We need a five-finger robot hand, right-handed, for customers who put robot arms to work at benches and shelves built for people. It has to take hold of a handle, pinch a small part between thumb and forefinger, and hold up or spread the first two fingers while the others stay closed. Everything that moves it must sit in the hand itself, because there's no room in the arm. We expect to build about 500 a year.

Keep it close to a large human hand: at most 230 mm from wrist to longest fingertip, a palm no more than 100 mm wide and 70 mm thick without the thumb, and 850 g at most. Each fingertip should press with 20 N for a few seconds. The hand should hold a 5 kg load on a 50 mm bar with the palm sideways for as long as the job takes, and bear 35 kg lying still on the open palm. Opening to closed should take a second at most. Fingertips should stay within 0.5 mm of where they're sent, whichever way they're nudged. It should feel contact across the palm and at every fingertip, there up to 50 N. Work is indoors and dry.

The arm is given. Its end is a 38 mm spigot, and our ring is 52 mm outside, with two 4 mm pins 45 mm apart that stand 3 mm proud. Five radial M4 screws hold it, 5 mm up from the ring's face: one in the middle of the palm side, the others 60 and 120 degrees to each side of it. One cable comes up 17 mm behind the centre, with a plug that needs an 8.2 mm hole. It brings 24 V, 108 W at most, and CAN FD.

## Design

## What the loads ask of each digit

I share the 5 kg equally: 1 kg, or 9.8 N, on each of five digits, held steadily. The 20 N is a peak. Both act on a pad 20 mm beyond the last joint. The middle finger has segments of 40, 29 and 26 mm, so its knuckle sees 20 N × 89 mm = 1.78 N m.

The 35 kg is 343 N. Its worst place is the top of the palm pad, 83.7 mm above the joint between palm frame and wrist flange: 28.7 N m.

## Twelve drives for nineteen joints

The thumb needs five joints, index and middle finger four each, ring and little finger three each. The gestures need full control of the thumb and first two fingers; the last two only have to curl. That gives 4 + 3 + 3 + 1 + 1 = 12 drives, and links move the other seven joints.

| Choice | Taken | Alternative | Why it loses |
|---|---|---|---|
| Number of drives | 12 | 19 | Seven more drives and two more driver boards would compete for the room behind the frame, and no task in the brief needs them |
| Way to the joint | screw and rod | gears in the joint | A 10 mm gear motor peaks at 71 mN m, so the knuckle needs 25:1 more inside a finger 17 mm wide |
| Way to the joint | rigid rod | tendon | It only pulls, so opening needs a second tendon or a strong spring |
| Screw | ball, 4 × 1 | sliding, 4 × 1 | At 43 % efficiency, 88 mN m gives at most 240 N; the thumb's swing needs 386 N |
| Spread of index and middle | two rods per knuckle | a motor each for bend and spread | Just one motor would bend the finger, with 0.84 N m steady at the knuckle in place of 1.68 |

The ball screw's price is that it doesn't lock: without brakes, a grip is held by current.

## Two rods that bend and spread

Index and middle finger hang in a steel yoke, which swings ±15° in a post behind the knuckle. Two ball-ended rods reach a cross pin 8 mm in front of the knuckle. Together they bend the finger; against each other they swing it. A third rod passes through the yoke to a bell crank and curls the middle joint. Over the last 15° of closing, the spread narrows to nothing, because both nuts near their stops.

Ring and little finger have one rod each, and a strut from the palm curls the middle joint. Every fingertip follows through a crossed link.

Two thumb drives lie across the palm and work roll and swing. The other two sit in the thumb's root, so their rods don't have to cross those axes. With the fingers' eight in the palm, all twelve motors are in the hand and none in the arm.

## Torque at each axis

Steady and peak values are at the shortest lever. The controller caps every joint at 2.6 N m.

| Axis | Arm, mm | Needs at 1 kg / 20 N, N m | Gives steady / peak, N m |
|---|---|---|---|
| Index, middle spread | 89 | 0.87 / 1.78 | 1.20 / 2.6 |
| Index, middle knuckle | 89 | 0.87 / 1.78 | 1.68 / 2.6 |
| Index, middle curl | 63 | 0.62 / 1.26 | 0.83 / 1.35 |
| Ring, little | 122 | 1.20 / 2.44 | 1.28 / 2.6 |
| Thumb roll | 114 | 1.12 / 2.28 | 1.53 / 2.6 |
| Thumb swing | 110 | 1.08 / 2.20 | 1.12 / 2.42 |
| Thumb knuckle | 105.5 | 1.03 / 2.11 | 1.19 / 2.6 |
| Thumb curl | 60 | 0.59 / 1.20 | 0.75 / 1.62 |

Where links couple joints, the tip travels farther than on a rigid finger, so the arm is longer than the finger. Spread and knuckle share two motors, so their torques don't add.

Peak thrust is 342 N in the fingers and 425 N in the thumb. The bearing pair on each screw is good for 670 N. The weakest rod section is the eye round a ball: 425 N / 2.4 mm² = 177 MPa, about half the yield of soft 420 steel.

## A nut that carries thrust only

Each rod pulls or pushes 7 mm off its screw's axis, which would tilt a small ball nut. So the nut floats on crowned ends in a bronze barrel, and the barrel slides in a slotted guide that takes the moment. A screw in each spindle's tip stops the nut before a ball can leave the track.

## Taking 35 kg past the motors

Ribs inside the palm shell stand on the finger block and the frame. The frame is a 3.5 mm plate, thickened to 4.9 mm at its neck. At the cable slot, two full-thickness strips total 19.7 mm. If they alone carry 343 N × 57 mm, the stress is 250 MPa, half the yield of 7075-T6. At the flange, 28.7 N m over 5.7 mm gives 1.7 kN for each of three M4 screws, or 190 MPa.

## Pieces at 500 hands a year

| Pieces | Material | Process and what it asks |
|---|---|---|
| Flange | aluminium 7075-T6 | turned, then milled |
| Palm frame, blocks, digit frames, thumb's swing yoke, lever, brackets | aluminium 7075-T6 | milled and, but for the roll bracket, anodised; rounded slot ends, play left for the coat |
| Knuckle yokes, roll yoke | stainless steel 420 | milled; running fits with 0.02 mm play |
| 25 rods, links and crank plates | stainless steel 420 | laser cut, eyes reamed; flat shapes |
| Thumb cheeks; sensor lids | stainless steel 304; 316 | laser cut |
| Thumb root pin | stainless steel 303 | turned |
| 12 barrels | phosphor bronze | milled, matched to their guides |
| 18 joint springs | spring steel | wound |
| 24 shells, covers and pads | PA12 | powder printed; dyed grey, or painted silver |
| Fingertips, sleeve, palm pad, apron | silicone | pressed; undercuts that strip off the core |
| Light guide | resin | printed |
| Nine circuit boards | FR4 | reflowed |

The 24 printed pieces have 16 shapes. Moulding would need 16 tools for 500 to 1,500 pieces each, and ribs and bosses would have to draw.

Motors, ball screws, bearings, spherical rod ends, bushes, pins and the palm's touch film are bought. Motors, screws and rod ends are made to order in these sizes.

## Touch and leads

Three Hall chips in each fingertip read magnets in the silicone. A non-magnetic steel lid carries the grip past the chips. The palm has a film of 144 cells.

Three boards drive four motors each, and a main board holds the CAN FD link and fuses. Fingertip leads pass within 4 mm of every middle and tip joint's axis and are bonded to every segment, so each of these joints only bends its own short bow.

## Assembly and service

1. Build the fingers with their links and springs. Mount index and middle finger on the frame.
2. Build the finger block with its drives, fit it and pin the rods. Slide the rear block over the two curl screws.
3. Add ring and little finger, thumb block, flange and palm shell with its pad.
4. Mount the thumb, then the rear motors, driver boards, back shell and main board.
5. Press on the back panel and cuff.

The panel pulls off its magnets and barbs to show the main board. A motor needs 3.2 mm to leave its seat; index and middle finger's front motors have at least 3.6 mm behind them.

## Check against the brief

| Target | Verdict |
|---|---|
| 230 × 100 × 70 mm | Open until the brakes are placed: without them 207 long, palm about 90 × 60 |
| 850 g | Open until the brakes and added film are weighed: without them the design mass is 750 g; motors are 110 g of it |
| 20 N at each tip | To be tested: every axis has the torque for some seconds, but ring and little finger have only 2.6 N m for 2.44, and the curl of index and middle finger only 1.35 N m for 1.26, before friction in the pins and the springs' pull. If these take up the margin, the controller's cap and the curl's lever must grow. The screw maker must also confirm 800 N static for the ball nut, nearly twice the peak thrust |
| 5 kg held | Missed until the brakes are in: even if five digits share it equally, the thumb's swing needs 1.08 of its 1.12 N m, before the thumb's own weight. Once the grip is closed, the brakes named below must carry the load, so that the swing motor can close with its 2.42 N m peak and then rest |
| 35 kg on the palm | The frame's neck and the wrist screws hold by calculation; the flange's 3 mm floor and the shell are to be tested |
| Closing in 1 s | To be timed: unloaded, 80° at 112°/s is 0.71 s, which leaves 0.29 s for starting, stopping, drag and releasing the brakes |
| Within 0.5 mm | Missed: springs take up the play, but a firm push from behind finds an estimated 1 to 1.7 mm. Pins in their bores and eyes, and barrels in their guides, must run with at most a quarter of the play they have now, which turns 1.7 mm into 0.43; whether honing and sorting get there has to be tested |
| Touch | Missed across the whole palm: the film covers only 23 × 38 mm of it. More film must cover the rest, thumb base included, cut out round screws and studs; on the apron's flaps, which fold with the fingers, it must be a soft one whose life is tested. Its leads and plugs have to be worked out. Fingertips up to 50 N to be tested |
| Handle, pinch, two fingers | Drives allow them; to be tested on objects |
| 24 V, 108 W | Met by control: twelve stalled motors would draw 5.8 A, so their sum, with what brakes and circuit boards draw, must be held to 4.5 A |
| Wrist, CAN FD | Open until the buyer confirms that the arm's spigot is hollow, since three screw heads stand 4 mm into our ring's bore. The rest matches: 38 mm bore, 52 mm ring, pins 45 mm apart and 3 mm proud, five M4 holes 5 mm up, 8.2 mm cable hole 17 mm back, CAN FD to the main board |
| Indoors, dry | Met; knuckle and thumb openings are unsealed |

The main trade-off can't stand: when the power is cut, the grip yields and drops its load. Each motor needs a spring-applied brake that holds its joint's peak torque and slips just above it, so that anyone caught can pull the digits open. As it stands, the hand opens at power-up to find its zeros, and would drop what the brakes hold. It must instead wait for a command over CAN FD, which the user's program sends once the load is set down. Behind the index finger's front motors only 3.6 mm is free, and behind the little finger's motor 0.2 mm, so the palm and the thumb's root must grow for the brakes, within the brief's size and the 100 g left for them and the film, and the thumb's swing must still press with 20 N.

I haven't put the brakes, the wait at power-up, closer fits or added film into the model below. All four hold up its release: the brakes and the wait for safety, the brakes also for the 5 kg hold, the others because the brief asks for them.

design.py (build123d, millimetres) builds the pieces and their assembly, and ends with product, the parts list, where each made piece names the folder of its shop programs. Its other words: bodies: what moves as one, the first standing still; joins: how the copies of a body hold; joints: a tree, each at 0 in the pose drawn; stops: copies that meet at the end of a range; loops: pins that close a linkage; couples: gears, screws, belts and cables; followers: pushed along until they touch; springs: their two ends; cables: drawn only; order: each copy with the way it comes from, and how far; show: about six seconds of the product at work; stands: false if it is held, hung or bolted down; mounted: what a wall, door or bench holds; bends: pressed aside as the other moves; limbs: a latch, tab or flap that bends as part of its piece; carries: the load of its use; yearly: how many are made in a year; spec: the ratings, loads, sizes and flows of such a product; drives: what moves each axis; tools: tool points with their payload. Part 1 of 4:

FILE: design.py
"""Five-finger robot hand, right: 19 joints, 12 of them driven by screws and links.

z runs from the wrist to the fingertips, x from the thumb to the little finger, y out of the palm.
A digit's pieces are drawn straight, with the pivot that carries them at the origin and the pad toward +y.
"""

import functools
import math
from bisect import bisect
from itertools import accumulate, groupby

from build123d import *


# ---- Pose
BEND = {"index": 12, "middle": 13, "ring": 19, "little": 26}  # knuckles
CURL = {"index": 1, "middle": 2}  # middle joints that have a drive of their own
THUMB_SWING, THUMB_LEAN, THUMB_CURL = 56, 22, 10  # out of the palm's plane; root from upright; middle joint

# ---- Skeleton: x and z of the knuckle, first segment, middle segment
FIRST, FIRST_LONG, MIDDLE, MIDDLE_LONG, TIP = 34, 40, 26, 29, 26
FINGERS = {"index": (-27.7, 112, FIRST, MIDDLE), "middle": (-7.2, 112, FIRST_LONG, MIDDLE_LONG), "ring": (12.3, 114, FIRST, MIDDLE), "little": (31.2, 106, FIRST, MIDDLE)}
KNUCKLE_RANGE, CURL_RANGE, SPREAD_RANGE = 80, 90, 15  # over the last 15 degrees of the knuckle the spread narrows to nothing, as both nuts near their stops
THUMB_ROLL_RANGE, THUMB_SWING_RANGE, THUMB_LEAN_RANGE, THUMB_CURL_RANGE = (-25, 25), (20, 110), (14, 64), 75
THUMB_BASE = (-28, 27, 38)  # where the roll and swing axes cross
THUMB_MCP = (-16, -1)  # y, z on the swing yoke
ROOT = 59.5  # thumb MCP to PIP

# ---- Skin of the palm
# z, thumb side, little-finger side, depth of the back, its fullness, depth of the knuckle valleys
BACK_ROWS = [(0, -28.3, 28.3, 28, 2, 0), (7, -28.9, 28.8, 27.8, 2, 0), (16.5, -31.5, 31, 27.2, 2.05, 0), (28.5, -36, 35, 26.5, 2.1, 0), (42, -40.5, 40, 26, 2.2, 0), (60, -43, 44, 25.5, 2.4, 0),
             (75, -43.7, 45, 24.8, 2.6, 0), (92, -43.9, 45, 22.6, 2.8, 0), (104, -43.9, 43.7, 19.6, 3.1, 0.5), (122, -42, 39.4, 14.4, 3.9, 1)]
# z, depth of the palm, width of its corner on the thumb side and on the other, their fullness
PALM_ROWS = [(0, 28, 28, 28, 2), (7, 27.8, 28, 28, 2), (16.5, 27, 28, 28, 2.05), (20.5, 27, 22, 24, 2.3), (26, 26.8, 8, 16, 3), (42, 25.35, 8, 11, 3), (75, 22.35, 8, 11, 3), (100, 20.1, 8, 11, 3), (122, 13.2, 8, 11, 3)]
CROWN_ROWS = [(0, 28, 2), (7, 28, 2), (16.5, 28.4, 2.15), (30, 29.6, 2.4), (50, 30.8, 2.7), (68, 31.3, 2.9), (92, 30.4, 3)]  # z, depth, fullness of the silver panel
VALLEYS, VALLEY_WIDTH = (-17.5, 2.5, 22), 3.6
WALL, SEAM, CUFF_TOP = 1.8, 0.1, 16.3
SIDE_SEAM = 0.25  # between the two shells, so that the palm's load goes down its ribs and not into the back
PANEL_X = 0.7  # the panel's middle
PANEL_EDGE = [(0, 85.6), (10, 85.1), (17, 83.2), (21, 79), (22.6, 72), (23, 62), (23.6, 48), (25, 35), (27.2, 25), (29.2, 19.8), (31.2, 17.1), (34, CUFF_TOP), (48, CUFF_TOP)]  # half width, z
BEVEL_Y = (-34, 2)  # the panel's bevel runs between two outlines at these depths
BEVEL_EDGE = [((0, 79), (0, 104)), ((9, 78.7), (14, 103)), ((14.3, 77.4), (26, 98)), ((17.2, 74.3), (33, 88)), ((18, 68), (35.5, 72)), ((17.4, 50), (39, 50)), ((15.2, 35), (43, 35)), ((12.8, 25), (45, 25)), ((11.5, 14), (45, 14)), ((11.5, -4), (45, -4))]
DISH_R = 7  # the hollow round the panel: half width, z, depth
DISH = [(0, 88.4, 0.9), (10, 87.8, 0.9), (18, 85, 0.9), (22, 79.5, 0.9), (23, 72, 0.8), (23, 62, 0.7), (23.2, 48, 0.6), (24.2, 35, 0.5), (26, 25, 0.2), (27.5, 19, -0.5)]
LIGHT_HALF, LIGHT_HIGH = 16.5, 2.4
LIGHT_PITCH, LIGHT_AT = 7, 23.2  # the four LEDs on the main board, from its middle
LIGHTS = [(k - 1.5) * LIGHT_PITCH for k in range(4)]
LIGHT_LEG = (-20, 1.6, 1.2, 84.5)  # y of a leg's back, 0.2 over its LED; thick; half width there; z at which the legs have fanned out and meet
BACK_TOP = [(-47, 103.2), (-43, 103.6), (-40, 106.5), (-35, 113), (-28, 118), (-23, 118.7), (-17.5, 118.6), (-12, 119.5), (-5, 119.6), (2.5, 118.4), (8, 119), (14, 118.9), (22, 116.6), (28, 116.4), (34, 115.4), (39, 110.5), (43, 101), (47, 98)]
PALM_TOP = [(-47, 103.2), (-42.5, 103.6), (-40.5, 106), (-39, 112), (-37.6, 115), (-37.6, 104.5), (21, 104.5), (21, 101), (40.5, 101), (41, 104), (43, 100), (47, 98)]
BOWL = [(-60, 74), (-24, 75), (-11, 71.5), (-2.5, 63), (0.5, 51), (-2, 38), (-10, 28.5), (-22, 26.5), (-33, 27.5), (-60, 32)]  # the hollow that the thumb stands in
BOWL_FLOOR, BOWL_SLOPE = 14.5, 0.25
COLLAR = [(9.8, 0.2), (12.4, 6), (13.3, 12), (13.2, 17), (12.3, 19.5)]  # the bulge round the thumb's roll axis: radius, y
COLLAR_BLEND = 8
COLLAR_BORE = [(8.5, 2), (10.5, 7), (11.4, 12), (11.4, 21)]
THENAR = (-5, 60)  # the corner of the palm below this x and z is a cover of its own
LABEL = (27, 7, 8.2, 0.3)  # recess for the type label: wide, high, z, deep

# ---- Skin of the digits: z, half width, back, pad, fullness of the back
PAD_FULLER = 1.2  # the pad side is squarer by this power
FIRST_ROWS = [(10.5, 8.2, -10.6, 6.2, 3.1), (13, 8.6, -11.3, 6.5, 3.1), (22, 8.7, -11.5, 6.6, 3.1), (31, 8.6, -11.3, 6.5, 3.1), (FIRST, 8.3, -10.8, 6.3, 3.1)]
MIDDLE_ROWS = [(0, 8.3, -11, 6.3, 3.1), (2.5, 8.5, -11.6, 6.5, 3.1), (13, 8.5, -11.4, 6.6, 3.1), (23.5, 8.3, -11.1, 6.4, 3.1), (MIDDLE, 8.2, -10.8, 6.3, 3.1)]
TIP_ROWS = [(0, 8.1, -10.8, 6.4, 3.1), (2.2, 8.2, -11.3, 6.5, 3.1), (9, 7.7, -10.9, 6.2, 2.8), (16, 7.1, -10.6, 4.4, 2.5), (21, 6.2, -10.2, 2, 2.4), (24, 4.7, -9.4, -0.6, 2.3), (25.5, 2.8, -7.9, -2.7, 2.2), (TIP, 0.6, -6, -4.8, 2)]
THUMB_TIP_ROWS = [(-9, 8.9, -12.2, 7, 3.2), (-6, 9.2, -12.6, 7.2, 3.2), (3, 9.3, -12.5, 7.2, 3), (13, 8.6, -12.4, 5, 2.7), (20, 7.2, -12.2, 1.8, 2.5), (24, 5.2, -11, -1.4, 2.3), (26, 2.8, -9, -4, 2.1), (26.5, 0.6, -7.2, -6, 2)]
SLEEVE_ROWS = [(-1.5, 9, -12.2, 7, 3.2), (1, 9.4, -12.8, 7.5, 3.2), (13, 9.4, -12.8, 7.5, 3.2), (16, 9, -12.2, 7, 3.2)]
ROOT_ROWS = [(-6, 9.4, -6, 4, 3), (-3, 10, -10.4, 8, 3), (3, 10.7, -14.6, 13.4, 3.2), (9, 11.2, -16.7, 16, 3.2), (22, 11.6, -18.6, 16, 3.2), (37, 11.6, -19.8, 15.6, 3.2), (52, 11.4, -19, 15, 3.2), (58, 11, -15, 12, 3.2)]
HOOD_ROWS = [(38, 9.9, -6, 14.6, 3), (43, 9.3, -5, 13.8, 2.7), (49, 7.7, -3.5, 12.5, 2.3), (52.2, 6.7, -2.4, 11.7, 2.2), (53.5, 5.2, -1, 10.4, 2)]  # over the motor at the root's top
ROOT_WALL, ROOT_BAND = 1.3, (2.2, 0.35)  # the band along the covers' upper edge: wide, deep
ROOT_TOP = [(-24, 56.5), (-14, 57.2), (-4, 56.8), (3, 54.5), (7, 49), (10, 44), (14, 42.5), (20, 44)]  # y, z
ROOT_MOUTH = [(-16, 0), (-9.5, -3.4), (-4, -5.3), (1.5, -4.8), (7, -1.6), (12, 4.5), (19, 13.5)]
GAP = 0.4  # half the gap between two covers
ROOM = [(7.1, 3.4), (5.1, 5.3), (-5.1, 5.3), (-7.1, 3.4), (-7.1, -7.3), (-4.6, -9.8), (4.6, -9.8), (7.1, -7.3)]  # inside every finger cover, x, y
ABOVE_PIVOT = [(-14, GAP), (-3, GAP), (-1.6, 2.2), (0.4, 2.9), (2.2, 4.3), (6.6, 7.1), (9, 7.6), (9, -3), (-14, -3)]  # what a cover leaves free at its lower end, y, z
BELOW_PIVOT = [(-14, -GAP), (1, -GAP), (3.1, -2.4), (4.2, -7), (9, -7), (9, 3), (-14, 3)]  # and at its upper end
PAD_SEAM = 3.3  # a cover's back and its pad meet here
FACET, SHORT_FACET = (4.2, -10.6), (2.6, -10.6)  # the flats at the ends of a cover's back: their length, and y at the end
PAD_TONGUE = (4.1, 6.4, -6.4)  # the first pad's tongue over the middle joint: half width, y, and where the slot for the tip link begins
CAP_TONGUE = [(0, 0.4), (4.1, 0.4, 1.5), (4.1, 4.6), (6, 6.8), (6, 8)]  # over the tip joint on the pad side, x, z; it ends short of the link and the lead
CAP_SEAM, CAP_GROOVE = [(3.6, 2), (3.2, 9), (1.4, 16), (-1.4, 22), (-4.6, 28)], (0.4, 0.25)  # the line round a fingertip's pad: y, z; wide, deep
THUMB_NOTCH = [(-5, -11), (-2.6, -7.5, 2), (-2.4, -2.8, 2), (9, 4.2), (9, -11)]  # what the thumb's cap leaves free
SLEEVE_NOTCH = [(-14, -1.3), (2, -1.3), (4.8, 1.2), (5.4, 6.2), (9, 6.2), (9, -3), (-14, -3)]
SLEEVE_SCREW = (-2.4, 13)  # y, z
SLEEVE_RIBS, WHORL = (8, 10, 12, 14), (15.5, (1.2, 2.4, 3.6, 4.8))  # heights of the grooves; height and radii of the print

# ---- Palm pad and apron, in their own planes: x, and the way up from the plane's foot
PAD_FOOT, PAD_TILT, PAD_THICK, PAD_SINK = (26.8, 26), 5.2, 1.2, 0.5
PAD_EDGE = [(-35, 72, 3), (2, 72, 8), (15, 68.5, 8), (35, 68.5, 4), (35, 36, 30), (31, 16, 30), (21, 0, 3), (-35, 0)]
PAD_CENTRE, PAD_BAY = (-24, 24), 29
PAD_BED = 2.7  # the shell's wall under the pad
RIB_RADII, RIB_WIDE, RIB_HIGH, RIB_LONG, RIB_GAP = range(34, 76, 4), 1.5, 0.6, 15, 3
RIB_DOTS = [(34, -9), (38, 58), (42, 101), (46, 99), (62, 42), (62, -8), (58, -20), (50, -33), (74, 32)]  # radius, degrees
RIB_FIELD = [(2, -5), (27, -5), (31, 2), (37, 19), (40.5, 38), (40.5, 66), (2, 66)]  # beyond the pad the ribs run on over the shell's side and heel
FILM, FILM_TAIL = (8, 31, 24, 62, 0.3), (2, 18)  # the touch film under the pad, between the shell's screws; half width and end of its tail
FILM_LEAD = (26.5, 43, 6)  # x, z and diameter of the hole for its plug
BEAD = (30.3, 1.8, -38, 104)  # round the thumb's bay: radius, wide, from and to degrees
APRON_FOOT, APRON_TILT, APRON_THICK = (18.8, 99.6), 18.7, 1.2
APRON_FLAPS = [(-37, -18.1, 18.5), (-16.9, 1.9, 18.5), (3.1, 21.2, 18), (22.4, 40, 15.5)]  # from, to, height
APRON_SLIT = 12.5
STUD = (2.4, 1.5, 3.4, 1.2)  # neck and head, across and long: on the back of pad and apron, pulled through the shell
PAD_STUDS, APRON_STUDS = [(-29, 66), (-10, 65), (10, 65.5), (31, 65), (1.6, 48), (32.8, 40), (9, 8), (21, 8)], [(-32, 2.5), (-17.5, 2.5), (-3, 2.5), (17, 0), (34, -1.2)]

# ---- What the drives give
# The gear motors are made to order, as in all hands of this size: a coreless motor, two planetary stages good for 90 mN m and an encoder chip, in one can.
MOTOR_RPM, MOTOR_PEAK, GEAR_EFFICIENCY = 54000, 1.95, 0.81  # free at 24 V; mN m at the bridge's limit of 0.485 A
# length; ratio; mN m for good; grams. A finger's motor draws back out of its seat above the thumb's base; the little finger's once the roll's is out.
MOTORS = {"Short motor": (22, 56, 0.6, 8), "Knuckle motor": (22, 45, 0.6, 8), "Motor": (25, 45, 0.9, 9.5), "Slow motor": (25, 56, 0.9, 9.5), "Long motor": (29, 45, 1.2, 11.5)}
SCREW_TORQUE = 0.208  # mN m for each newton of thrust: the ball screw at 90 %, and a friction of 0.1 in the nut's guide
TORQUE_LIMIT = 2.6  # N m: the controller lets no joint pull harder
# each kind of axis: motor, screw, nut, the number of rods, and the shortest and the mean lever that the links give a rod over the whole range
AXES = {"spread": ("Knuckle motor", "Long screw", "Nut", 2, 5.7, 5.9), "knuckle": ("Knuckle motor", "Long screw", "Nut", 2, 8, 10.2), "curl": ("Long motor", "Medium screw", "Nut", 1, 3.95, 7.2),
        "ring": ("Motor", "Long screw", "Nut", 1, 8.1, 10.2), "little": ("Motor", "Long screw", "Nut", 1, 8.1, 10.2),
        "thumb roll": ("Slow motor", "Short screw", "Short nut", 1, 7.8, 10.5), "thumb swing": ("Slow motor", "Medium screw", "Short nut", 1, 5.7, 7.1),
        "thumb knuckle": ("Short motor", "Short screw", "Short nut", 1, 9.1, 10.2), "thumb curl": ("Slow motor", "Stub screw", "Short nut", 1, 3.8, 5.4)}

# ---- One drive, along its screw from the block's face
MOTOR_D, SPIGOT, SPIGOT_FLAT, SOCKET = 10, 3.2, 4.1, 3.4  # the motor's spigot is clocked and held by a set screw on its flat
SET_SCREW_Z, SET_SCREW_L = 1.8, 2.5
RING_NUT_D, RING_NUT_PITCH = 9, 0.5  # it clamps the bearings' outer rings on the shoulder
JOURNAL_D, BEARING_D, BEARING_W, BEARING_FOOT = 3, 8, 6, 5.6  # a matched angular-contact pair, 670 N axial static
BEARING_TOP = BEARING_FOOT + BEARING_W
RACE_D, SHIELD_D, LOCK_L = 4.6, 6.8, 1.8
STOP_FACE = 12.4  # the nut's foot meets it at one end of the range
SCREW_D, LEAD, TANG, TANG_Z = 4, 1, 1.5, 1.4
SCREWS = {"Long screw": 35.3, "Medium screw": 31.6, "Short screw": 28.9, "Stub screw": 26.9}  # to the tip; the track runs right out, past the ball nut's farthest place
STOP_SCREW = (2, 0.4, 3, 5, 0.6)  # in each tip: thread, pitch, length, head and its height. The ball nut meets the head before a ball can leave the track
TIP_TAP = 3.8  # the depth of its thread
# The ball nut floats in its barrel between a shoulder and a ring, and rocks on its crowned ends, so that it carries thrust only. Its flats take the torque.
BALL_NUT_D, BALL_NUT_FLATS, BALL_NUT_CROWN = 7.2, 6.6, 20
BALL_NUT_FOOT, BALL_NUT_TOP, FLATS_PLAY = 1.5, 7, 0.1  # its ends, from the barrel's foot
BARREL_RING_D, BARREL_RING_PITCH, BARREL_RING_BORE = 8, 0.5, 4.8  # set snug, with some 100 N; its bore passes the screw's collar
BARREL_RING_SINK, BARREL_TAP = 0.1, 2.3  # its face, and the end of its thread, from the barrel's foot
NUTS, NUT_BORE = {"Nut": 10.5, "Short nut": 8}, 5.4  # the bronze barrel that carries the ball nut and takes the rod's tilt off it; its bore passes the stop screw
GUIDE_D, EAR_W, EAR_OFFSET, EAR_R, EAR_FOOT = 9.2, 5.4, 7, 2.2, 1.6
GUIDE_FACE, SEAT_FACE, SEAT_L, BLOCK_HALF = 4.7, 6.6, 11, 5.6  # a block's face beside the nut and beside the set screw, its length there, and its other faces
RUN, EYE_RUN = 0.07, 0.02  # play of a running fit in aluminium, of which the hard coat takes 0.025, and in a steel eye or a bush
GUIDE_RUN = 0.055  # a barrel's play before the hard coat: each is matched to its coated guide, which takes the rod's moment
PRESS, PIN_OVER = 0.02, 0.008  # interference of a press fit and of an m6 pin

# ---- Links of a finger, y and z from the pivot that is named
LEVER = (8, 7.5)  # cross shaft, from the knuckle
BALL_X = 6.3
CROSS_HALF, CLIP = 7.9, (1.5, 4, 0.4)  # the cross pin between head and clip, with room for the rods to tilt; DIN 6799: groove, outside, thick
CRANK_ROD, CRANK_LINK = (-0.4, 0.9), (0, 6.2)  # the bell crank's two pins, from the knuckle
ANCHOR = (3.2, -4.2)  # the strut's foot, from the knuckle
CURL_PIN, TIP_ANCHOR, TIP_KNEE = (-4, -3.3), (2.6, -3.3), (3.1, 0.3)  # from the middle joint
TIP_PIN = (-3.7, -2.9)  # from the tip joint
CURL_KNEE = (0.6, 4, 9)  # the curl link bows round the middle joint's pin: by how much, where and from where, below its eye
PIN, PIVOT, KNUCKLE_PIN, THUMB_PIN = 2, 2.5, 3, 4
KNURL = 0.05  # by which a pin's knurl stands over its diameter
KNURLS = {(2, 5): (4.1, 4.7), (2, 6): (4.8, 5.7), (2, 8): (6.6, 7.7), (2, 10): (8.9, 9.7), (2, 14): (12.6, 13.7), (2.5, 14): (12.6, 13.7), (3, 5): (2.9, 4.6), (4, 16): (13.7, 15.5)}  # from the end that goes in first
LINK_T, TIP_LINK_T, LINK_EYE, LINK_HALF, SLOT = 2.5, 2, 2.1, 1.35, 2.7
ROD_T, ROD_EYE, RING_W = 1.5, 3, 1.5
ROD_ENDS = {"Rod end": (4.4, 3.6, 2.6, ROD_EYE), "Wide end": (5.4, 4.6, 3.9, 3.5)}
CRANK_T, CRANK_GAP = 1.2, 3.5
BALL_RODS = {"Knuckle rod": "Rod end", "Crank rod": "Rod end", "Swing rod": "Wide end"}  # and the bearing at the far end of each
PLAIN_RODS = ["Outer rod", "Roll rod", "Root rod", "Thumb rod"]
RODS = {}  # their lengths: each reaches from its nut on the stop to its lever at the end of the range
# Two springs pull each middle joint and each tip joint straight, as the load on the pad does, so that links and nut always bear on the same side.
# With their initial tension they pull with 1.2 to 3.8 N and 0.8 to 2 N, which bends their hooks with under 45 % of the wire's strength.
# wire, outside, coils, length inside each hook, x; the anchor pin, from the joint; the pin that they pull, and its diameter
SPRINGS = {"Curl spring": (0.4, 3.6, 23, 2.9, 3.2, (-5.8, -17.9), CURL_PIN, PIVOT), "Tip spring": (0.3, 2.7, 29, 2.3, 2.4, (-3.6, -16.4), TIP_PIN, PIN)}

# ---- Frames of a finger
KNUCKLE_HALF, KNUCKLE_BACK, KNUCKLE_R, KNUCKLE_TOP, KNUCKLE_ROUND = 8.3, -9.7, 4.8, 13.4, 4
COVE, ARCH = (5.6, -12, 6), (1.8, 10)  # the flutes beside the knuckle's back: x, y, diameter; the arch under it, which clears the post when the finger leans back: z, diameter
FORK_HALF, FORK_ROOF, CRANK_HALF, LUG_HALF, LUG_R = 6.1, 5.2, 3.1, 4.6, 2.3
CRANK_FLOORS = [(-6, 14.2), (-4.15, 17.2)]  # y, up to z
FRAME_HALF, FRAME_BACK, TONGUE_HALF, TONGUE_PAD, TONGUE_R, SLOT_FLOOR = 7, -7.2, 5, 5.2, 8.8, -6.4
SPRING_HALF, SPRING_FLOOR = 3.8, -5.4  # the room for the tip's springs
MIDDLE_WEB = (8.4, 7.6)  # the middle frame's back ends this far from its lower and upper pivot, clear of the tongues
LEAD_WAY = (4.2, 2.4)  # beyond this x and y the first frame leaves room for the sensor's lead
CORE_FOOT, CORE_NECK, CORE_TOP, CORE_FACE = 6.5, 11.2, 21, -3.5  # z where the tip frame's neck and head begin and where it ends; y of the sensor's seat
CORE_HALF, HEAD_HALF, BEAD_FOOT = 4, 4.8, 9  # neck and head; the cap's bead catches under the head, and its lead-in ends at this z
RAIL, LID_T = (4.1, -1), 0.5  # two rails beside the sensor, x and y, carry a lid that takes the grip's force past the chips
SENSOR = (8, 14, 0.8, 14)  # the fingertip's board: wide, long, thick, z of its middle
SENSOR_PLUG, TAXELS = 9.2, [(-1.75, 13.3), (1.75, 13.3), (0, 17.5)]  # z of its plug; x, z of its chips
MAGNET_Y, PLUG_ROOM = 0.6, (3.5, 4.4, 11)  # 1.1 over the lid; half width, y and z of the cap's room for the plug
SQUEEZE = 0.2  # a side, by which silicone is stretched over a frame
YOKE_HALF, YOKE_GAP, YOKE_BACK, YOKE_FRONT, YOKE_R = 6, 3.2, -6.8, -5, 3.4
YOKE_TOP = 2.5  # behind the pin: it lets the finger lean back onto its nuts' stop screws
YOKE_GROOVE = (2, -5.8)  # in the yoke's floor, for the eye of the crank's rod: half width, y
SPREAD_BUSH, ROLL_BUSH = (6, 7, 5), (8, 10, 4)  # steel-backed PTFE: bore, outside, length
POST_L, POST_FLOAT = 6, 0.05  # the post is longer than its bush, whose length strays by 0.25, and the yoke floats this much at each of its faces
POST_BACK, POST_R, CAP_D, CAP_T = YOKE_BACK - POST_FLOAT - POST_L, 4.8, 7.8, 0.8
BRACKET_FOOT, BRACKET_TAIL, BRACKET_SCREWS = -8.9, -16.5, (6.5, -13)  # the nut meets the foot when the finger is straight

# ---- Inside the palm
PLATE_BACK, PLATE_FRONT = -5.3, -1.8
FRONT_Y, FRONT_FACE, LITTLE_FACE, PAIR = 3.5, 68, 60, 5.1  # the front row of screws, their motors' faces, half the distance of a pair
REAR_Y, REAR_FACE, REAR_TOP, REAR_WEB = -11.3, 66, 96.5, 5.2
BLOCK_STEPS = [(-41.2, 104.5), (3.4, FINGERS["ring"][1] + BRACKET_FOOT), (22, FINGERS["little"][1] + BRACKET_FOOT), (39.6, LITTLE_FACE)]  # x at which the block's top changes, and its height from there
LITTLE_X, LIP_Y, LIP_DROP = 25.2, 5.5, 1.5  # where the little finger's column begins; in front of this y the guides end lower, under the knuckles' lugs
ROD_GROOVE = [(0, 83), (2.8, 96), (4.2, 101.5)]  # in the block's back, for a crank's rod: y of each floor, from z
BLOCK_SCREWS, BLOCK_END_SCREWS, BLOCK_DOWELS = [(5.1, 72), (5.1, 93), (21.7, 72), (21.7, 85)], [(-39.1, 82), (-39.1, 96)], [(5.1, 79), (21.7, 78.5)]
REAR_SCREWS, REAR_DOWELS = [(-17.45, 74), (-17.45, 88.5)], [(-17.45, 69), (-17.45, 93.5)]
RIB_T, RIB_CLEAR = 2.4, 14  # ribs take the palm's load to the metal; the cross ribs end above the nuts
PALM_RIBS = [(-38.6, 76, 98), (-17.45, 76, 95), (5.1, 46.5, 95), (21.7, 44.5, 95), (37.8, 50, 95)]  # x, from z, to z
CROSS_RIBS = [(25.5, 0, 26, PLATE_FRONT), (47.6, 4, 45, RIB_CLEAR), (58, 4, 45, RIB_CLEAR), (69.4, 4, 45, RIB_CLEAR), (79, -44, 45, RIB_CLEAR), (86, -44, 45, RIB_CLEAR)]  # z, from x, to x, foot
SHELL_SCREWS, SHELL_LOW_SCREW, THENAR_SCREWS = [(5.1, 86), (21.7, 91)], (21.7, 47), [(-19, 20.5), (-25.5, 21)]
PLATE_EDGE = [(-24, 14), (24, 14), (31, 32), (37, 50), (37, 89), (22.2, 89), (22.2, 97), (3.2, 97), (3.2, 104.5), (-36, 104.5), (-41, 99), (-41, 76), (-40.4, 66), (-38, 44), (-36, 36), (-28.5, 19)]
NECK_BACK, NECK_EDGE = -6.7, [(37, 68), (0, 68), (0, 39.6, 1.5), (-4.4, 39.6), (-4.4, 36.6, 1.5), (-11.2, 36.6), (-11.2, 14), *PLATE_EDGE[1:4]]  # the plate is thicker where the palm's load bends it most
BRIDGE = (-35.5, 1, 101.3, 106)
FOOT = (15.5, 3.3, 23.4)  # half width, front, top
LEAD_Z, THUMB_LEADS, SIDE_LEADS = 50.6, (-15, 46.1), (21.7, 41.3)  # where leads pass the frame, with their plugs on
LEAD_SLOTS = [(-35.4, -26.4), (-8.6, -0.4)]
LEAD_SLEEVE = (8.6, 4.4, 0.45, 0.3)  # wide, high, wall, proud of the plate
DRIVER = (32, 24, 1, 3, 7)  # wide, high, thick, holes from its sides and from its lower edge
DRIVERS, DRIVER_Y = [(4, 27.5), (19, 60.5), (19, 90.5)], -7.8
MAIN, MAIN_AT, MAIN_Y = (37.4, 50, 1), (1, 55), -18
MOTOR_PLUGS, BUS_PLUG = [(-10.4, 9), (0, 9), (10.4, 9), (-9.6, -9.6)], (5.5, -9)  # on a driver board, from its middle
SUR_HIGH, SH_HIGH = 3.9, 6.3  # JST SUR and SH, upright, with the plug in
TIP_PLUGS = {"index": (-14, 16.6), "middle": (-6.1, 16.6), "ring": (1.8, 16.6), "little": (9.7, 16.6), "thumb": (-13.5, 1.2)}  # on the main board
DRIVER_PLUGS, FILM_PLUG, INLET = [(-11.5, -6), (0, -6), (11.5, -2)], (14.2, 6), (-1, -20.6)
MAIN_SCREWS = [(-14.7, 33), (-14.7, 62.3), (16.7, 45.8), (16.7, 75.5)]

FLANGE_D, PILOT_D, FLANGE_FOOT, FLANGE_TOP, PILOT_DEEP = 52, 38, 3, 14, 8
FLANGE_PINS, FLANGE_PIN_D = 45, 4
FLANGE_SCREWS, CABLE_HOLE = [(-11, -1), (0, -1), (11, -1)], (0, -17, 8.2)
FLANGE_DOWELS = [(-5.5, -1), (5.5, -1)]
CLAMP_ANGLES, CLAMP_Z, CLAMP_HOLE = (90, 30, 150, -30, -150), 8, (4.5, 8, 4.4)
CATCH = (23, 3, 7.2, 11, 24.2)  # notch for the cuff's barbs: x, from y, to y, z; the barb's tip

# ---- Thumb
BASE_FACE, BASE_END, BASE_TOP = 11.2, -19, 43.6  # the block of roll and swing: x of the motors' faces and of its open end
BASE_NOTCH = (6.6, 8.6, 41.6)  # the ring finger's motor draws back into it: from x, up to y, from z
ROLL_SCREW, SWING_SCREW = (3.4, 33), (13.6, 38)  # y, z
BASE_WALL, SWING_WALL = 7, 6.4  # from each screw to the block's inner corner, and from the swing's to the top: these walls keep the slotted guides from spreading
ROLL_LEVER, ROLL_LEVER_ANGLE, SWING_LEVER, SWING_LEVER_ANGLE = 11.3, 10, 8, 60
BASE_SCREWS, BASE_DOWELS = [(-11.6, 41), (3, 41)], [(-16.4, 41), (-4, 41)]
ROLL_SCREWS, ROLL_LOW_SCREW, ROLL_R, ROLL_FOOT = [(-34.5, 43.2), (-21.5, 43.2)], (-28, 30.3), 6.8, 2.5
ROLL_SHAFT, ROLL_FLATS, ROLL_HUB, ROLL_FORK, ROLL_FORK_W = 6, 5, 4.16, 7.8, 5
ROLL_LANDS = (ROLL_SCREW[0] - (ROLL_HUB + RUN) / 2, ROLL_SCREW[0] + (ROLL_HUB + RUN) / 2)  # the bracket's slot, between its two bushes
ROLL_BACK, ROLL_FRONT = ROLL_SCREW[0] - ROLL_HUB / 2 - ROLL_BUSH[2], ROLL_LANDS[1] + ROLL_BUSH[2]
C_HALF, C_IN, C_OUT, C_BACK = 4.5, 5.6, 8.5, (-16.8, -12)
BARREL_R, ROOT_HALF, ROOT_EYE = 3.8, 5.5, 4.2
SWING_FORK = (3.2, 3.3)  # for the swing rod's end: y of its floor, half its width
ROOT_ANCHOR, YOKE_EYE = (-7.2, 4.3), 3.6  # on the swing yoke: the root rod's pin, and the radius round the root's
YOKE_HEEL, YOKE_BELLY = (-9, -2.5, 3), (-10.4, -3.6, 5.2)  # y, z, radius under the swing yoke, and of the cover round it
YOKE_CHEEK, YOKE_RECESS = 1, [(-15.2, -10), (-15.2, -5), (-12.4, -3.2), (-11.4, 0.6, 1.3), (-8.6, 0.6, 1.3), (-8.6, -2), (-5.4, -2), (-5.4, -10)]  # the cover's cheeks lie in the yoke's flanks
STOP_ROOM = (2.9, -9.4)  # in the swing yoke, for the stop screw of the root's drive: half width, and y of its end
ROOT_SCREW, THUMB_SCREW, ROOT_ENDS = (5.2, 33.6), (-9.5, 27.7), (5.6, 55.3)  # y of the root's two screws and z of their motors' faces; z of the block's ends
ROOT_SCREWS, CHEEK_T = [(-1.9, 9.5), (-2.6, 35)], 2
ROOT_RIB = (-13, -6.6, -5)  # behind each cheek, to keep the curl's slotted guide from spreading: y of its back, and of its front at its foot and at its top
CHEEK_EAR = (11, 22)  # on each cheek, to keep the knuckle's slotted guide from spreading: z of its upper edge, at its tip and on the cheek's middle line
THUMB_CURL_PIN = (-4.2, -3.8)
ROOT_HOOK = (-16.6, 0.9, 0.7, 45, 50)  # joins the root's covers: y, thick, barb, from z, to z
ROOT_LEAD, CHEEK_LEAD = (-4.2, 8.35), (-8.1, 5.4)  # beside the root's upper motor; over the cheek's ear: x, and z where the leads leave it
ROOT_PIN_D, ROOT_PIN_TAP = THUMB_PIN + PRESS, (1.6, 0.35, 3.8)


# ---- Features. Each works on the BuildPart that is open; outlines are (x, y), (y, z) or (x, z).
ADD, CUT, KEEP = Mode.ADD, Mode.SUBTRACT, Mode.INTERSECT


def across(axis, at):
    """The sketch plane square to an axis."""
    return {"x": Plane.YZ.offset(at), "y": Plane.XZ.offset(-at), "z": Plane.XY.offset(at)}[axis]


def along(axis, sketch, start, end, mode=ADD):
    """Extrudes a flat sketch between two stations of an axis."""
    way = {"x": (1, 0, 0), "y": (0, 1, 0), "z": (0, 0, 1)}[axis]
    extrude(across(axis, start) * sketch, amount=end - start, dir=way, mode=mode)


def outline(points):
    """A polygon; a corner with a third number is rounded to that radius."""
    with BuildSketch(mode=Mode.PRIVATE) as shape:
        flat = [p[:2] for p in points]
        area = sum(a[0] * b[1] - a[1] * b[0] for a, b in zip(flat, flat[1:] + flat[:1]))
        Polygon(*(flat if area > 0 else flat[::-1]), align=None)
        for p in points:
            if len(p) > 2:
                fillet(shape.vertices().sort_by_distance((p[0], p[1], 0))[0], p[2])
    return shape.sketch


def window(u0, u1, v0, v1, r=0):
    return outline([(u, v, r) if r else (u, v) for u, v in ((u0, v0), (u1, v0), (u1, v1), (u0, v1))])


def curved(points, corners=()):
    """A spline through points, closed by straight lines over corners."""
    with BuildSketch(mode=Mode.PRIVATE) as shape:
        with BuildLine():
            Spline(*points)
            Polyline(points[-1], *corners, points[0])
        make_face()
    return shape.sketch


def discs(*circles):
    """Circles (u, v, diameter)."""
    with BuildSketch(mode=Mode.PRIVATE) as shape:
        for u, v, d in circles:
            with Locations((u, v)):
                Circle(d / 2)
    return shape.sketch


def belt(*circles):
    """The outline that a belt makes round circles (u, v, radius), given anticlockwise."""
    touch = []
    for (u0, v0, r0), (u1, v1, r1) in zip(circles, circles[1:] + circles[:1]):
        touch.append(math.atan2(v1 - v0, u1 - u0) - math.acos((r0 - r1) / math.hypot(u1 - u0, v1 - v0)))
    on = lambda c, a: (c[0] + c[2] * math.cos(a), c[1] + c[2] * math.sin(a))
    with BuildSketch(mode=Mode.PRIVATE) as shape:
        with BuildLine():
            for k, c in enumerate(circles):
                wrap = (touch[k] - touch[k - 1]) % math.tau
                ThreePointArc(on(c, touch[k - 1]), on(c, touch[k - 1] + wrap / 2), on(c, touch[k]))
                Line(on(c, touch[k]), on(circles[(k + 1) % len(circles)], touch[k]))
        make_face()
    return shape.sketch


def slab(x0, x1, y0, y1, z0, z1, mode=ADD):
    with Locations(((x0 + x1) / 2, (y0 + y1) / 2, (z0 + z1) / 2)):
        Box(abs(x1 - x0), abs(y1 - y0), abs(z1 - z0), mode=mode)


def holes(axis, places, d, start, end):
    along(axis, discs(*[(u, v, d) for u, v in places]), start, end, CUT)


def tapped(axis, places, d, pitch, face, depth):
    """Blind tapped holes from a face; the sign of depth is their way."""
    holes(axis, places, d, *sorted((face, face + depth)))
    holes(axis, places, d - pitch, *sorted((face, face + depth + math.copysign(1.6 * pitch, depth))))


def reamed(axis, places, d, face, depth):
    """Blind reamed holes up from a face."""
    holes(axis, places, d, face, face + depth)
    holes(axis, places, d - 0.15, face, face + depth + 0.6)


def turned(profile, mode=ADD):
    """Revolves (radius, z) about z."""
    revolve(Plane.XZ * outline(profile), Axis.Z, mode=mode)


def both_sides(half):
    """A half outline that starts on the middle line, with its mirror image."""
    return [(-p[0], *p[1:]) for p in half[:0:-1]] + list(half)


# ---- Sculpted bodies
def eased(rows, count):
    """Rows at even steps, on curves that pass through the given ones and never overshoot them."""
    steps = [math.hypot(b[0] - a[0], max(abs(v - u) for u, v in zip(a[1:4], b[1:4]))) for a, b in zip(rows, rows[1:])]
    rates = [[(v - u) / h for u, v in zip(a, b)] for a, b, h in zip(rows, rows[1:], steps)]
    slopes = [rates[0], *([2 * p * q / (p + q) if p * q > 0 else 0 for p, q in zip(a, b)] for a, b in zip(rates, rates[1:])), rates[-1]]
    out = []
    for i in range(count):
        s, k = i * sum(steps) / (count - 1), 0
        while k < len(steps) - 1 and s > steps[k]:
            s, k = s - steps[k], k + 1
        t, h = s / steps[k], steps[k]
        out.append([(1 + 2 * t) * (1 - t) ** 2 * a + t * (1 - t) ** 2 * h * p + t * t * (3 - 2 * t) * b + t * t * (t - 1) * h * q for a, b, p, q in zip(rows[k], rows[k + 1], slopes[k], slopes[k + 1])])
    return out


def row_at(rows, z):
    fine = eased(rows, 120)
    k = min(max(bisect([r[0] for r in fine], z), 1), len(fine) - 1)
    t = (z - fine[k - 1][0]) / (fine[k][0] - fine[k - 1][0])
    return [a + t * (b - a) for a, b in zip(fine[k - 1], fine[k])][1:]


def arc_points(a, b, n, quarters, count):
    """Evenly spaced points on so many quarters of a superellipse with the half axes a and b."""
    power = lambda v: math.copysign(abs(v) ** (2 / n), v) if abs(v) > 1e-9 else 0
    fine = [(a * power(math.cos(k * math.pi / 400)), b * power(math.sin(k * math.pi / 400))) for k in range(200 * quarters + 1)]
    run = [0, *accumulate(math.dist(p, q) for p, q in zip(fine, fine[1:]))]
    spots = [(min(bisect(run, s := run[-1] * k / count), len(run) - 1) - 1, s) for k in range(count + 1)]
    return [tuple(p + (q - p) * (s - run[i]) / (run[i + 1] - run[i]) for p, q in zip(fine[i], fine[i + 1])) for i, s in spots]


def spline(points, first, last):
    step = sum(math.dist(p, q) for p, q in zip(points, points[1:])) / (len(points) - 1)
    return Edge.make_spline([Vector(p) for p in points], [Vector(first) * step, Vector(last) * step], parameters=list(range(len(points))), scale=False)


@functools.cache
def back_body(wall=0.0, crown=False):
    """The back half of the palm, or the fuller body of the silver panel. With a wall: the room inside, which runs past the open faces."""
    past, top, wires = float(wall > 0), (CROWN_ROWS if crown else BACK_ROWS)[-1][0], []
    for k in range(19):
        z = -past + k * (top + 2 * past) / 18
        x0, x1, depth, n, valley = row_at(BACK_ROWS, z)
        if crown:
            depth, n = row_at(CROWN_ROWS, z)
        points = [((x0 + x1) / 2 + u, past - v) for u, v in arc_points((x1 - x0) / 2 - wall, depth - wall + past, n, 2, 16 if crown or wall else 36)]
        dip = lambda x: 0 if crown or wall else valley * sum(math.exp(-((x - v) / VALLEY_WIDTH) ** 2) for v in VALLEYS)
        points = [(x, y + dip(x), z) for x, y in points]
        wires.append(Wire([spline(points, (0, -1, 0), (0, 1, 0)), Edge.make_line(points[-1], points[0])]))
    return Solid.make_loft(wires)


@functools.cache
def palm_body(wall=0.0):
    """The front half of the palm: a flat face between two full corners."""
    past, wires = float(wall > 0), []
    for k in range(27):
        z = -past + k * (PALM_ROWS[-1][0] + 2 * past) / 26
        x0, x1 = row_at(BACK_ROWS, z)[:2]
        depth, left, right, n = row_at(PALM_ROWS, z)
        a = [(x1 - right + u, v - past, z) for u, v in arc_points(right - wall, depth - wall + past, n, 1, 8)]
        b = [(x0 + left - u, v - past, z) for u, v in arc_points(left - wall, depth - wall + past, n, 1, 8)][::-1]
        wires.append(Wire([spline(a, (0, 1, 0), (-1, 0, 0)), Edge.make_line(a[-1], b[0]), spline(b, (-1, 0, 0), (0, -1, 0)), Edge.make_line(b[-1], a[0])]))
    return Solid.make_loft(wires)


def digit_body(rows, length=None, side=0, wall=0.0):
    """A finger segment along z, stretched to a length; side: only the half toward +x or -x."""
    rows, wires = [((r[0] + length - rows[-1][0]) if length and k > 2 else r[0], *r[1:]) for k, r in enumerate(rows)], []
    for z, half, back, pad, n in eased(rows, 16):
        past, deep = float(wall > 0 and side != 0), (pad - back) / 2 - wall
        rim = arc_points(deep, half - wall + past, n + min(PAD_FULLER, 2 * n - 4), 1, 6) + [(-u, v) for u, v in arc_points(deep, half - wall + past, n, 1, 6)[-2::-1]]
        if side:
            points = [(side * (v - past), (pad + back) / 2 + u, z) for u, v in rim]
            wires.append(Wire([spline(points, (side, 0, 0), (-side, 0, 0)), Edge.make_line(points[-1], points[0])]))
        else:
            points = [(v, (pad + back) / 2 + u, z) for u, v in rim] + [(-v, (pad + back) / 2 + u, z) for u, v in rim[-2:0:-1]]
            wires.append(Wire([Edge.make_spline([Vector(p) for p in points], periodic=True, parameters=list(range(len(points) + 1)))]))
    return Solid.make_loft(wires)


def back_y(x, z):
    x0, x1, depth, n, _ = row_at(BACK_ROWS, z)
    return -depth * (1 - abs((2 * x - x0 - x1) / (x1 - x0)) ** n) ** (1 / n)


def shifted(points, by):
    """An open curve moved sideways: to the left of its way for a positive amount."""
    out = []
    for k, p in enumerate(points):
        a, b = points[max(k - 1, 0)], points[min(k + 1, len(points) - 1)]
        step = math.dist(a[:2], b[:2])
        out.append((p[0] - by * (b[1] - a[1]) / step, p[1] + by * (b[0] - a[0]) / step))
    return out


# ---- Shells of the palm
def panel_outline(grow=0.0):
    edge = shifted([(PANEL_X + x, z) for x, z in both_sides(PANEL_EDGE[:-1])], grow)
    reach = PANEL_EDGE[-1][0]
    return curved(edge, [(reach, edge[-1][1]), (reach, -5), (-reach, -5), (-reach, edge[0][1])])


def bevel_body(wall=0.0):
    ends = [shifted([(PANEL_X + x, z) for x, z in both_sides([pair[k] for pair in BEVEL_EDGE])], -wall) for k in (0, 1)]
    wires = []
    for y, points in zip(BEVEL_Y, ends):
        points = [Vector(x, y, z) for x, z in points]
        run = [0, *accumulate(math.dist(p, q) ** 0.75 for p, q in zip(ends[0], ends[0][1:]))]
        wires.append(Wire([Edge.make_spline(points, parameters=run), Edge.make_line(points[-1], points[0])]))
    return Solid.make_loft(wires, ruled=True)


def dish_body():
    centres = []
    for x, z, deep in both_sides(DISH):
        x += PANEL_X
        on = Vector(x, back_y(x, z), z)
        out = Vector(back_y(x + 0.5, z) - back_y(x - 0.5, z), -1, back_y(x, z + 0.5) - back_y(x, z - 0.5)).normalized()
        centres.append(on + out * (DISH_R - deep))
    path = Edge.make_spline(centres)
    return Solid.sweep(Face(Wire.make_circle(DISH_R, Plane(path @ 0, x_dir=(path % 0).cross(Vector(1, 0, 0)), z_dir=path % 0))), Wire([path]))


def bowl_body(wall=0.0):
    rim = lambda y: shifted(BOWL, wall + (y - PALM_ROWS[5][1]) * BOWL_SLOPE)
    wires = []
    for y in (BOWL_FLOOR - wall, 32):
        points = [Vector(x, y, z) for x, z in rim(y)]
        run = [0, *accumulate(math.dist(p, q) for p, q in zip(BOWL, BOWL[1:]))]
        wires.append(Wire([Edge.make_spline(points, parameters=run), Edge.make_line(points[-1], points[0])]))
    return Solid.make_loft(wires, ruled=True)


def light_band(grow=0.0):
    return (panel_outline(2 * SEAM + LIGHT_HIGH + grow) - panel_outline(2 * SEAM - 5 * grow)) & window(PANEL_X - LIGHT_HALF - grow, PANEL_X + LIGHT_HALF + grow, 78, 95)


def label_outline(grow=0.0):
    wide, high, z, _ = LABEL
    return window(-wide / 2 - grow, wide / 2 + grow, z - high / 2 - grow, z + high / 2 + grow, 1.5)


def barbs(way):
    """Two barbs that spring into the flange's notches. Their backs slope at 45 degrees, so that a pull takes the cover off"""
    _, near, far, z, tip = CATCH
    back, slope = far - 0.05, 0.9
    for side in (-1, 1):
        along("z", outline([(side * x, way * y) for x, y in ((28.2, near - 1), (26.05, near - 1), (26.05, near + 0.1), (tip, back - slope - 0.5), (tip, back - slope), (tip + slope, back), (27.4, back))]), z + 0.05, FLANGE_TOP)


@functools.cache
def dished_back():
    with BuildPart() as part:
        add(back_body())
        add(dish_body(), mode=CUT)
    return part.part


def make_back_shell():
    with BuildPart() as arms:  # they carry the posts of the main board
        for x, z in MAIN_SCREWS:
            y = MAIN_Y + 1.5 * (z < LEAD_Z)
            slab(x, math.copysign(45, x), y, y + 1.4, z - 3.5, z + 3.5)
        add(back_body(WALL * 0.6), mode=KEEP)
    with BuildPart() as part:
        add(dished_back())
        add(back_body(WALL), mode=CUT)
        along("y", curved(BACK_TOP, [(47, 130), (-47, 130)]), -40, 5, CUT)
        along("y", panel_outline(2 * SEAM), -40, 5, CUT)
        along("y", light_band(0.05), -40, 5, CUT)
        slab(-50, 50, -SIDE_SEAM, 5, 0, 130, CUT)
        add(arms.part)
        along("y", discs(*[(x, z, 4.5) for x, z in MAIN_SCREWS]), MAIN_Y, PLATE_BACK)
        holes("y", MAIN_SCREWS, 2.3, MAIN_Y, PLATE_BACK)
        holes("y", POSTS, 2 * POST_R + 0.4, POST_BACK - 0.2, PLATE_BACK)  # room for the posts and their screws
        holes("y", POSTS, CAP_D + 0.4, POST_BACK - CAP_T - 0.2, POST_BACK)
    return part.part


def make_light_guide():
    """A leg over each LED takes its light to the arc: a face at 45 degrees turns it up the leg, and the arc's back, at 45 degrees too, turns it out"""
    back, thick, half, meet = LIGHT_LEG
    front, foot, top = back - thick, MAIN_AT[1] + LIGHT_AT - thick / 2, 2 * SEAM + LIGHT_HIGH
    fan = outline(both_sides([(0, foot), (half, foot), (half, foot + thick), (LIGHT_PITCH / 2, meet), (LIGHT_PITCH / 2, 90)]))
    with BuildPart() as legs:
        add(Solid.make_loft([(across("y", y) * panel_outline(grow)).face().outer_wire() for y, grow in ((front, top), (back, top - thick))], ruled=True))
        along("y", light_band() + [Pos(MAIN_AT[0] + x, 0) * fan for x in LIGHTS], front, back, KEEP)
        along("x", outline([(back, foot), (front, foot + thick), (front, foot)]), -20, 20, CUT)
    with BuildPart() as part:
        add(dished_back())
        along("y", light_band(), -40, front, KEEP)
        add(legs.part)
    return part.part

def make_silver_panel():
    with BuildPart() as room:
        add(back_body(WALL, crown=True))
        add(bevel_body(WALL), mode=KEEP)
    with BuildPart() as recess:
        along("y", label_outline(0.15), -40, -20)
        add(back_body(LABEL[3], crown=True), mode=CUT)
    seats, face = MAIN_SCREWS[1::2], MAIN_Y - MAIN[2] - 2
    with BuildPart() as hollow:
        add(room.part)
        holes("y", seats, 6, -40, face - 0.3)  # bosses for two magnets, which hold on the board's screws
    with BuildPart() as part:
        add(back_body(crown=True))
        add(bevel_body(), mode=KEEP)
        add(hollow.part, mode=CUT)
        along("y", panel_outline(), -40, -SEAM, KEEP)
        add(recess.part, mode=CUT)
        holes("y", seats, 4.1, face - 2, face)
        barbs(-1)
    return part.part


def make_label():
    with BuildPart() as part:
        add(back_body(0.05, crown=True))
        along("y", label_outline(), -40, -20, KEEP)
        add(back_body(LABEL[3] - 0.02, crown=True), mode=CUT)
    return part.part


def make_palm_cuff():
    with BuildPart() as part:
        add(palm_body())
        slab(-40, 40, -5, 40, -5, CUFF_TOP, KEEP)
        add(palm_body(WALL), mode=CUT)
        holes("z", [(0, 0)], FLANGE_D + 0.3, -1, FLANGE_TOP + 0.2)
        barbs(1)
    return part.part


PAD_PLACE = Pos(0, *PAD_FOOT) * Rot(PAD_TILT, 0, 0) * Pos(0, -PAD_SINK, 0)
APRON_PLACE = Pos(0, *APRON_FOOT) * Rot(APRON_TILT, 0, 0)


def pad_outline():
    return outline(PAD_EDGE) - discs((*PAD_CENTRE, 2 * PAD_BAY)) - window(-40, 0, -1, PAD_CENTRE[1])


def on_rib(r, run):
    return PAD_CENTRE[0] + r * math.cos(run / r), PAD_CENTRE[1] + r * math.sin(run / r)


def rib_pattern(field):
    """Dashes and dots on circles round the thumb, as far as they lie in a field."""
    inside = lambda point: any(face.is_inside((*point, 0)) for face in field.faces())
    dots, dashes = [on_rib(r, r * math.radians(angle)) for r, angle in RIB_DOTS], []
    free = lambda point: inside(point) and all(math.dist(point, dot) > RIB_GAP - 0.5 for dot in dots)
    for k, r in enumerate(RIB_RADII):
        for start in range(-60 - 7 * k, 120, RIB_LONG + RIB_GAP):
            stretches = [list(runs) for kept, runs in groupby(range(start, start + RIB_LONG + 1), lambda s: free(on_rib(r, s))) if kept]
            dashes += [[on_rib(r, s) for s in (runs[0], (runs[0] + runs[-1]) / 2, runs[-1])] for runs in stretches if len(runs) > 2]
    with BuildSketch(mode=Mode.PRIVATE) as pattern:
        for dash in dashes:
            SlotArc(Edge.make_three_point_arc(*dash), RIB_WIDE)
        add(discs(*[(*dot, RIB_WIDE) for dot in dots if inside(dot)]))
    return pattern.sketch


def film_outline(grow=0.0):
    (x0, x1, z0, z1, _), (half, end) = FILM, FILM_TAIL
    return window(x0 - grow, x1 + grow, z0 - grow, z1 + grow) + window(FILM_LEAD[0] - half - grow, FILM_LEAD[0] + half + grow, end - grow, z0)


def apron_outline():
    edge = [(APRON_FLAPS[-1][1], -3.5), (15, -3.5, 6), (2, 0, 6), (APRON_FLAPS[0][0], 0)]
    for k, (x0, x1, top) in enumerate(APRON_FLAPS):
        edge += [(x0, top - APRON_SLIT)] * (k > 0) + [(x0, top, 4.5), (x1, top, 4.5)]
        if k < len(APRON_FLAPS) - 1:
            edge.append((x1, APRON_FLAPS[k + 1][2] - APRON_SLIT))
    return outline(edge)


def studs(places):
    neck, long, head, high = STUD
    with BuildPart(mode=Mode.PRIVATE) as stud:
        turned([(0, 0), (neck / 2, 0), (neck / 2, long), (head / 2, long), (head / 2, long + 0.3), (neck / 2 - 0.3, long + high), (0, long + high)])
    add([Pos(x, 0, z) * Rot(90, 0, 0) * stud.part for x, z in places])


def stud_holes(places):
    along("y", discs(*[(x, z, STUD[0] - 0.08) for x, z in places]), -STUD[1], 0)
    along("y", discs(*[(x, z, STUD[2] + 0.3) for x, z in places]), -STUD[1] - STUD[3] - 0.3, -STUD[1] + 0.3)


@functools.cache
def palm_wall():
    """The whole front wall above the cuff, with the bosses that hold it."""
    seat = offset(pad_outline(), 0.15)
    with BuildPart() as bed:
        along("y", offset(pad_outline(), 1.5), -PAD_BED, 1)
    with BuildPart() as room:
        add(palm_body(WALL))
        add(PAD_PLACE * bed.part, mode=CUT)
        add(bowl_body(WALL - 0.4), mode=CUT)
        holes("y", SHELL_SCREWS + [SHELL_LOW_SCREW], 6.2, -5, 40)
        holes("y", THENAR_SCREWS, 4.8, -5, 40)
        on_seat, on_block = FRONT_Y + SEAT_FACE, FRONT_Y + GUIDE_FACE
        for x, z0, z1 in PALM_RIBS:
            face = FRONT_FACE if x < LITTLE_X else LITTLE_FACE
            feet = outline([(PLATE_FRONT, 0), (PLATE_FRONT, face - 0.3), (on_seat, face - 0.3), (on_seat, face + SEAT_L + 0.3), (on_block, face + SEAT_L + 0.3), (on_block, 110), (40, 110), (40, 0)])
            along("x", feet & window(-5, 40, z0, z1), x - RIB_T / 2, x + RIB_T / 2, CUT)
        for z, x0, x1, foot in CROSS_RIBS:
            slab(x0, x1, foot, 40, z - RIB_T / 2, z + RIB_T / 2, CUT)
        add(APRON_PLACE * Solid.make_box(76, 10, 12, Plane((-37, -1.3, -4))), mode=CUT)
    with BuildPart() as pad_seat:
        along("y", seat, 0, 5)
        stud_holes(PAD_STUDS)
        along("y", film_outline(0.2), -FILM[4], 1)
    with BuildPart() as apron_seat:
        along("y", outline([(40.2, -3.7), (15, -3.7), (2, -0.2), (-37.2, -0.2), (-37.2, 22), (40.2, 22)]), 0, 8)
        stud_holes(APRON_STUDS)
    roll_x, _, roll_z = THUMB_BASE
    about_roll = Pos(roll_x, 0, roll_z) * Rot(-90, 0, 0)
    with BuildPart() as collar:
        revolve(about_roll * (Plane.XZ * curved(COLLAR, [(0, COLLAR[-1][1]), (0, COLLAR[0][1])])), Axis((roll_x, 0, roll_z), (0, 1, 0)))
        along("x", outline([(0, 20), (22, 20), (22, roll_z - 1), (13, roll_z + 8), (0, roll_z + 14)]), -50, roll_x + 6, KEEP)
    with BuildPart() as collar_bore:
        turned([(0, COLLAR_BORE[0][1]), *COLLAR_BORE, (0, COLLAR_BORE[-1][1])])
    with BuildPart() as part:
        add(palm_body())
        add(bowl_body(), mode=CUT)
        add(collar.part)
        fillet(part.edges(Select.NEW).sort_by(SortBy.LENGTH)[-1], COLLAR_BLEND)
        add(room.part, mode=CUT)
        along("y", outline(PALM_TOP + [(47, CUFF_TOP + 2 * SEAM), (-47, CUFF_TOP + 2 * SEAM)]), -5, 40, KEEP)
        add(PAD_PLACE * pad_seat.part, mode=CUT)
        add(APRON_PLACE * apron_seat.part, mode=CUT)
        add(about_roll * collar_bore.part, mode=CUT)
        slab(roll_x, BASE_FACE + 0.4, 5, SWING_SCREW[0] + EAR_OFFSET + EAR_R + 0.4, SWING_SCREW[1] - BLOCK_HALF - 0.4, THUMB_LEADS[1] + 1, CUT)
        slab(roll_x, THENAR[0], 5, 40, roll_z - C_OUT - 0.5, roll_z + C_OUT + 0.6, CUT)  # the cover slides on past the thumb's yoke
        for places, foot in ((SHELL_SCREWS, FRONT_Y + GUIDE_FACE), ([SHELL_LOW_SCREW], PLATE_FRONT)):
            holes("y", places, 6.6, -5, foot)
            along("y", discs(*[(x, z, 6.2) for x, z in places]), foot, max(foot + 2.5, 0))
            holes("y", places, 2.3, -5, 40)
            holes("y", places, 4.2, foot + 2.5, 40)
        along("y", discs(*[(x, z, 4.8) for x, z in THENAR_SCREWS]), PLATE_FRONT, 0)
        holes("y", THENAR_SCREWS, 1.7, -5, 6)
        holes("y", [FILM_LEAD[:2]], FILM_LEAD[2], 15, 40)  # the film's lead
    return part.part


def make_palm_shell():
    pattern = rib_pattern(outline(RIB_FIELD) - offset(pad_outline(), 1.2))
    with BuildPart() as dashes:
        along("y", pattern, -16, 3)
    with BuildPart() as ribs:
        add(PAD_PLACE * dashes.part)
        add(palm_body(-RIB_HIGH), mode=KEEP)
        add(palm_body(WALL / 2), mode=CUT)
    with BuildPart() as part:
        add(palm_wall())
        add(ribs.part)
        slab(-50, THENAR[0] + SEAM, -5, 40, 0, THENAR[1] + SEAM, CUT)
    return part.part


def make_thenar_cover():
    with BuildPart() as part:
        add(palm_wall())
        slab(-50, THENAR[0] - SEAM, -5, 40, 0, THENAR[1] - SEAM, KEEP)
    return part.part


def make_palm_pad():
    pattern = rib_pattern(offset(pad_outline(), -1.4))
    with BuildSketch() as ribs:
        add(pattern)
        r, wide, start, end = BEAD
        SlotArc(Edge.make_three_point_arc(*[on_rib(r, r * math.radians(angle)) for angle in (start, (start + end) / 2, end)]), wide)
    with BuildPart() as part:
        along("y", pad_outline(), 0, PAD_THICK)
        along("y", ribs.sketch, PAD_THICK, PAD_THICK + RIB_HIGH)
        studs(PAD_STUDS)
    return part.part


def make_apron():
    with BuildPart() as part:
        along("y", apron_outline(), 0, APRON_THICK)
        studs(APRON_STUDS)
    return part.part


def make_film():
    with BuildPart() as part:
        along("y", film_outline(), -FILM[4], 0)
    return part.part


# ---- Covers of the digits
def cover_half(pad, length):
    """Leaves the back of a finger cover, which is bonded over the frame, or its pad."""
    if pad:
        slab(-10, 10, -14, PAD_SEAM, -5, 50, CUT)
        slab(-10, 10, -14, 10, length + BELOW_PIVOT[3][1], 50, CUT)
        slab(-TONGUE_HALF - 0.1, TONGUE_HALF + 0.1, 0, TONGUE_PAD + 0.05, -5, 50, CUT)
    else:
        slab(-10, 10, PAD_SEAM - 0.05, 10, -5, 50, CUT)
        along("z", outline(ROOM), -5, 50, CUT)


def facet(z, way, size):
    """A flat that bevels the back of a cover toward its end at z."""
    long, y = size
    along("x", outline([(y, z), (y - 1.1, z + way * long), (-14, z + way * long), (-14, z - way), (y, z - way)]), -10, 10, CUT)


def first_cover(length, pad=False):
    with BuildPart() as part:
        add(digit_body(FIRST_ROWS, length))
        along("x", Pos(0, length) * outline(BELOW_PIVOT), -10, 10, CUT)
        along("y", outline([(-10, 9), (10, 9), (10, 13.6), (6.4, 13.6, 1.5), (3.8, 10.9, 2), (-3.8, 10.9, 2), (-6.4, 13.6, 1.5), (-10, 13.6)]), -14, -9, CUT)
        slab(-10, 10, KNUCKLE_BACK - 0.1, 9, 9, KNUCKLE_TOP + (0.8 if pad else 0.2), CUT)
        facet(length - GAP, -1, SHORT_FACET)
        cover_half(pad, length)
        if pad:
            half, y, slot_from = PAD_TONGUE
            along("x", Pos(0, length) * (window(TONGUE_PAD + 0.05, y, -9, 9) & (discs((0, 0, 2 * TONGUE_R)) + window(0, 9, -9, 0))), -half, half)
            along("y", window(-SLOT / 2, SLOT / 2, length + slot_from, length + 12, 1.3), 0, 9, CUT)
            along("y", window(-CRANK_HALF - 0.2, CRANK_HALF + 0.2, 10, CRANK_FLOORS[1][1] - 0.8, 0.6), 0, 9, CUT)
    return part.part
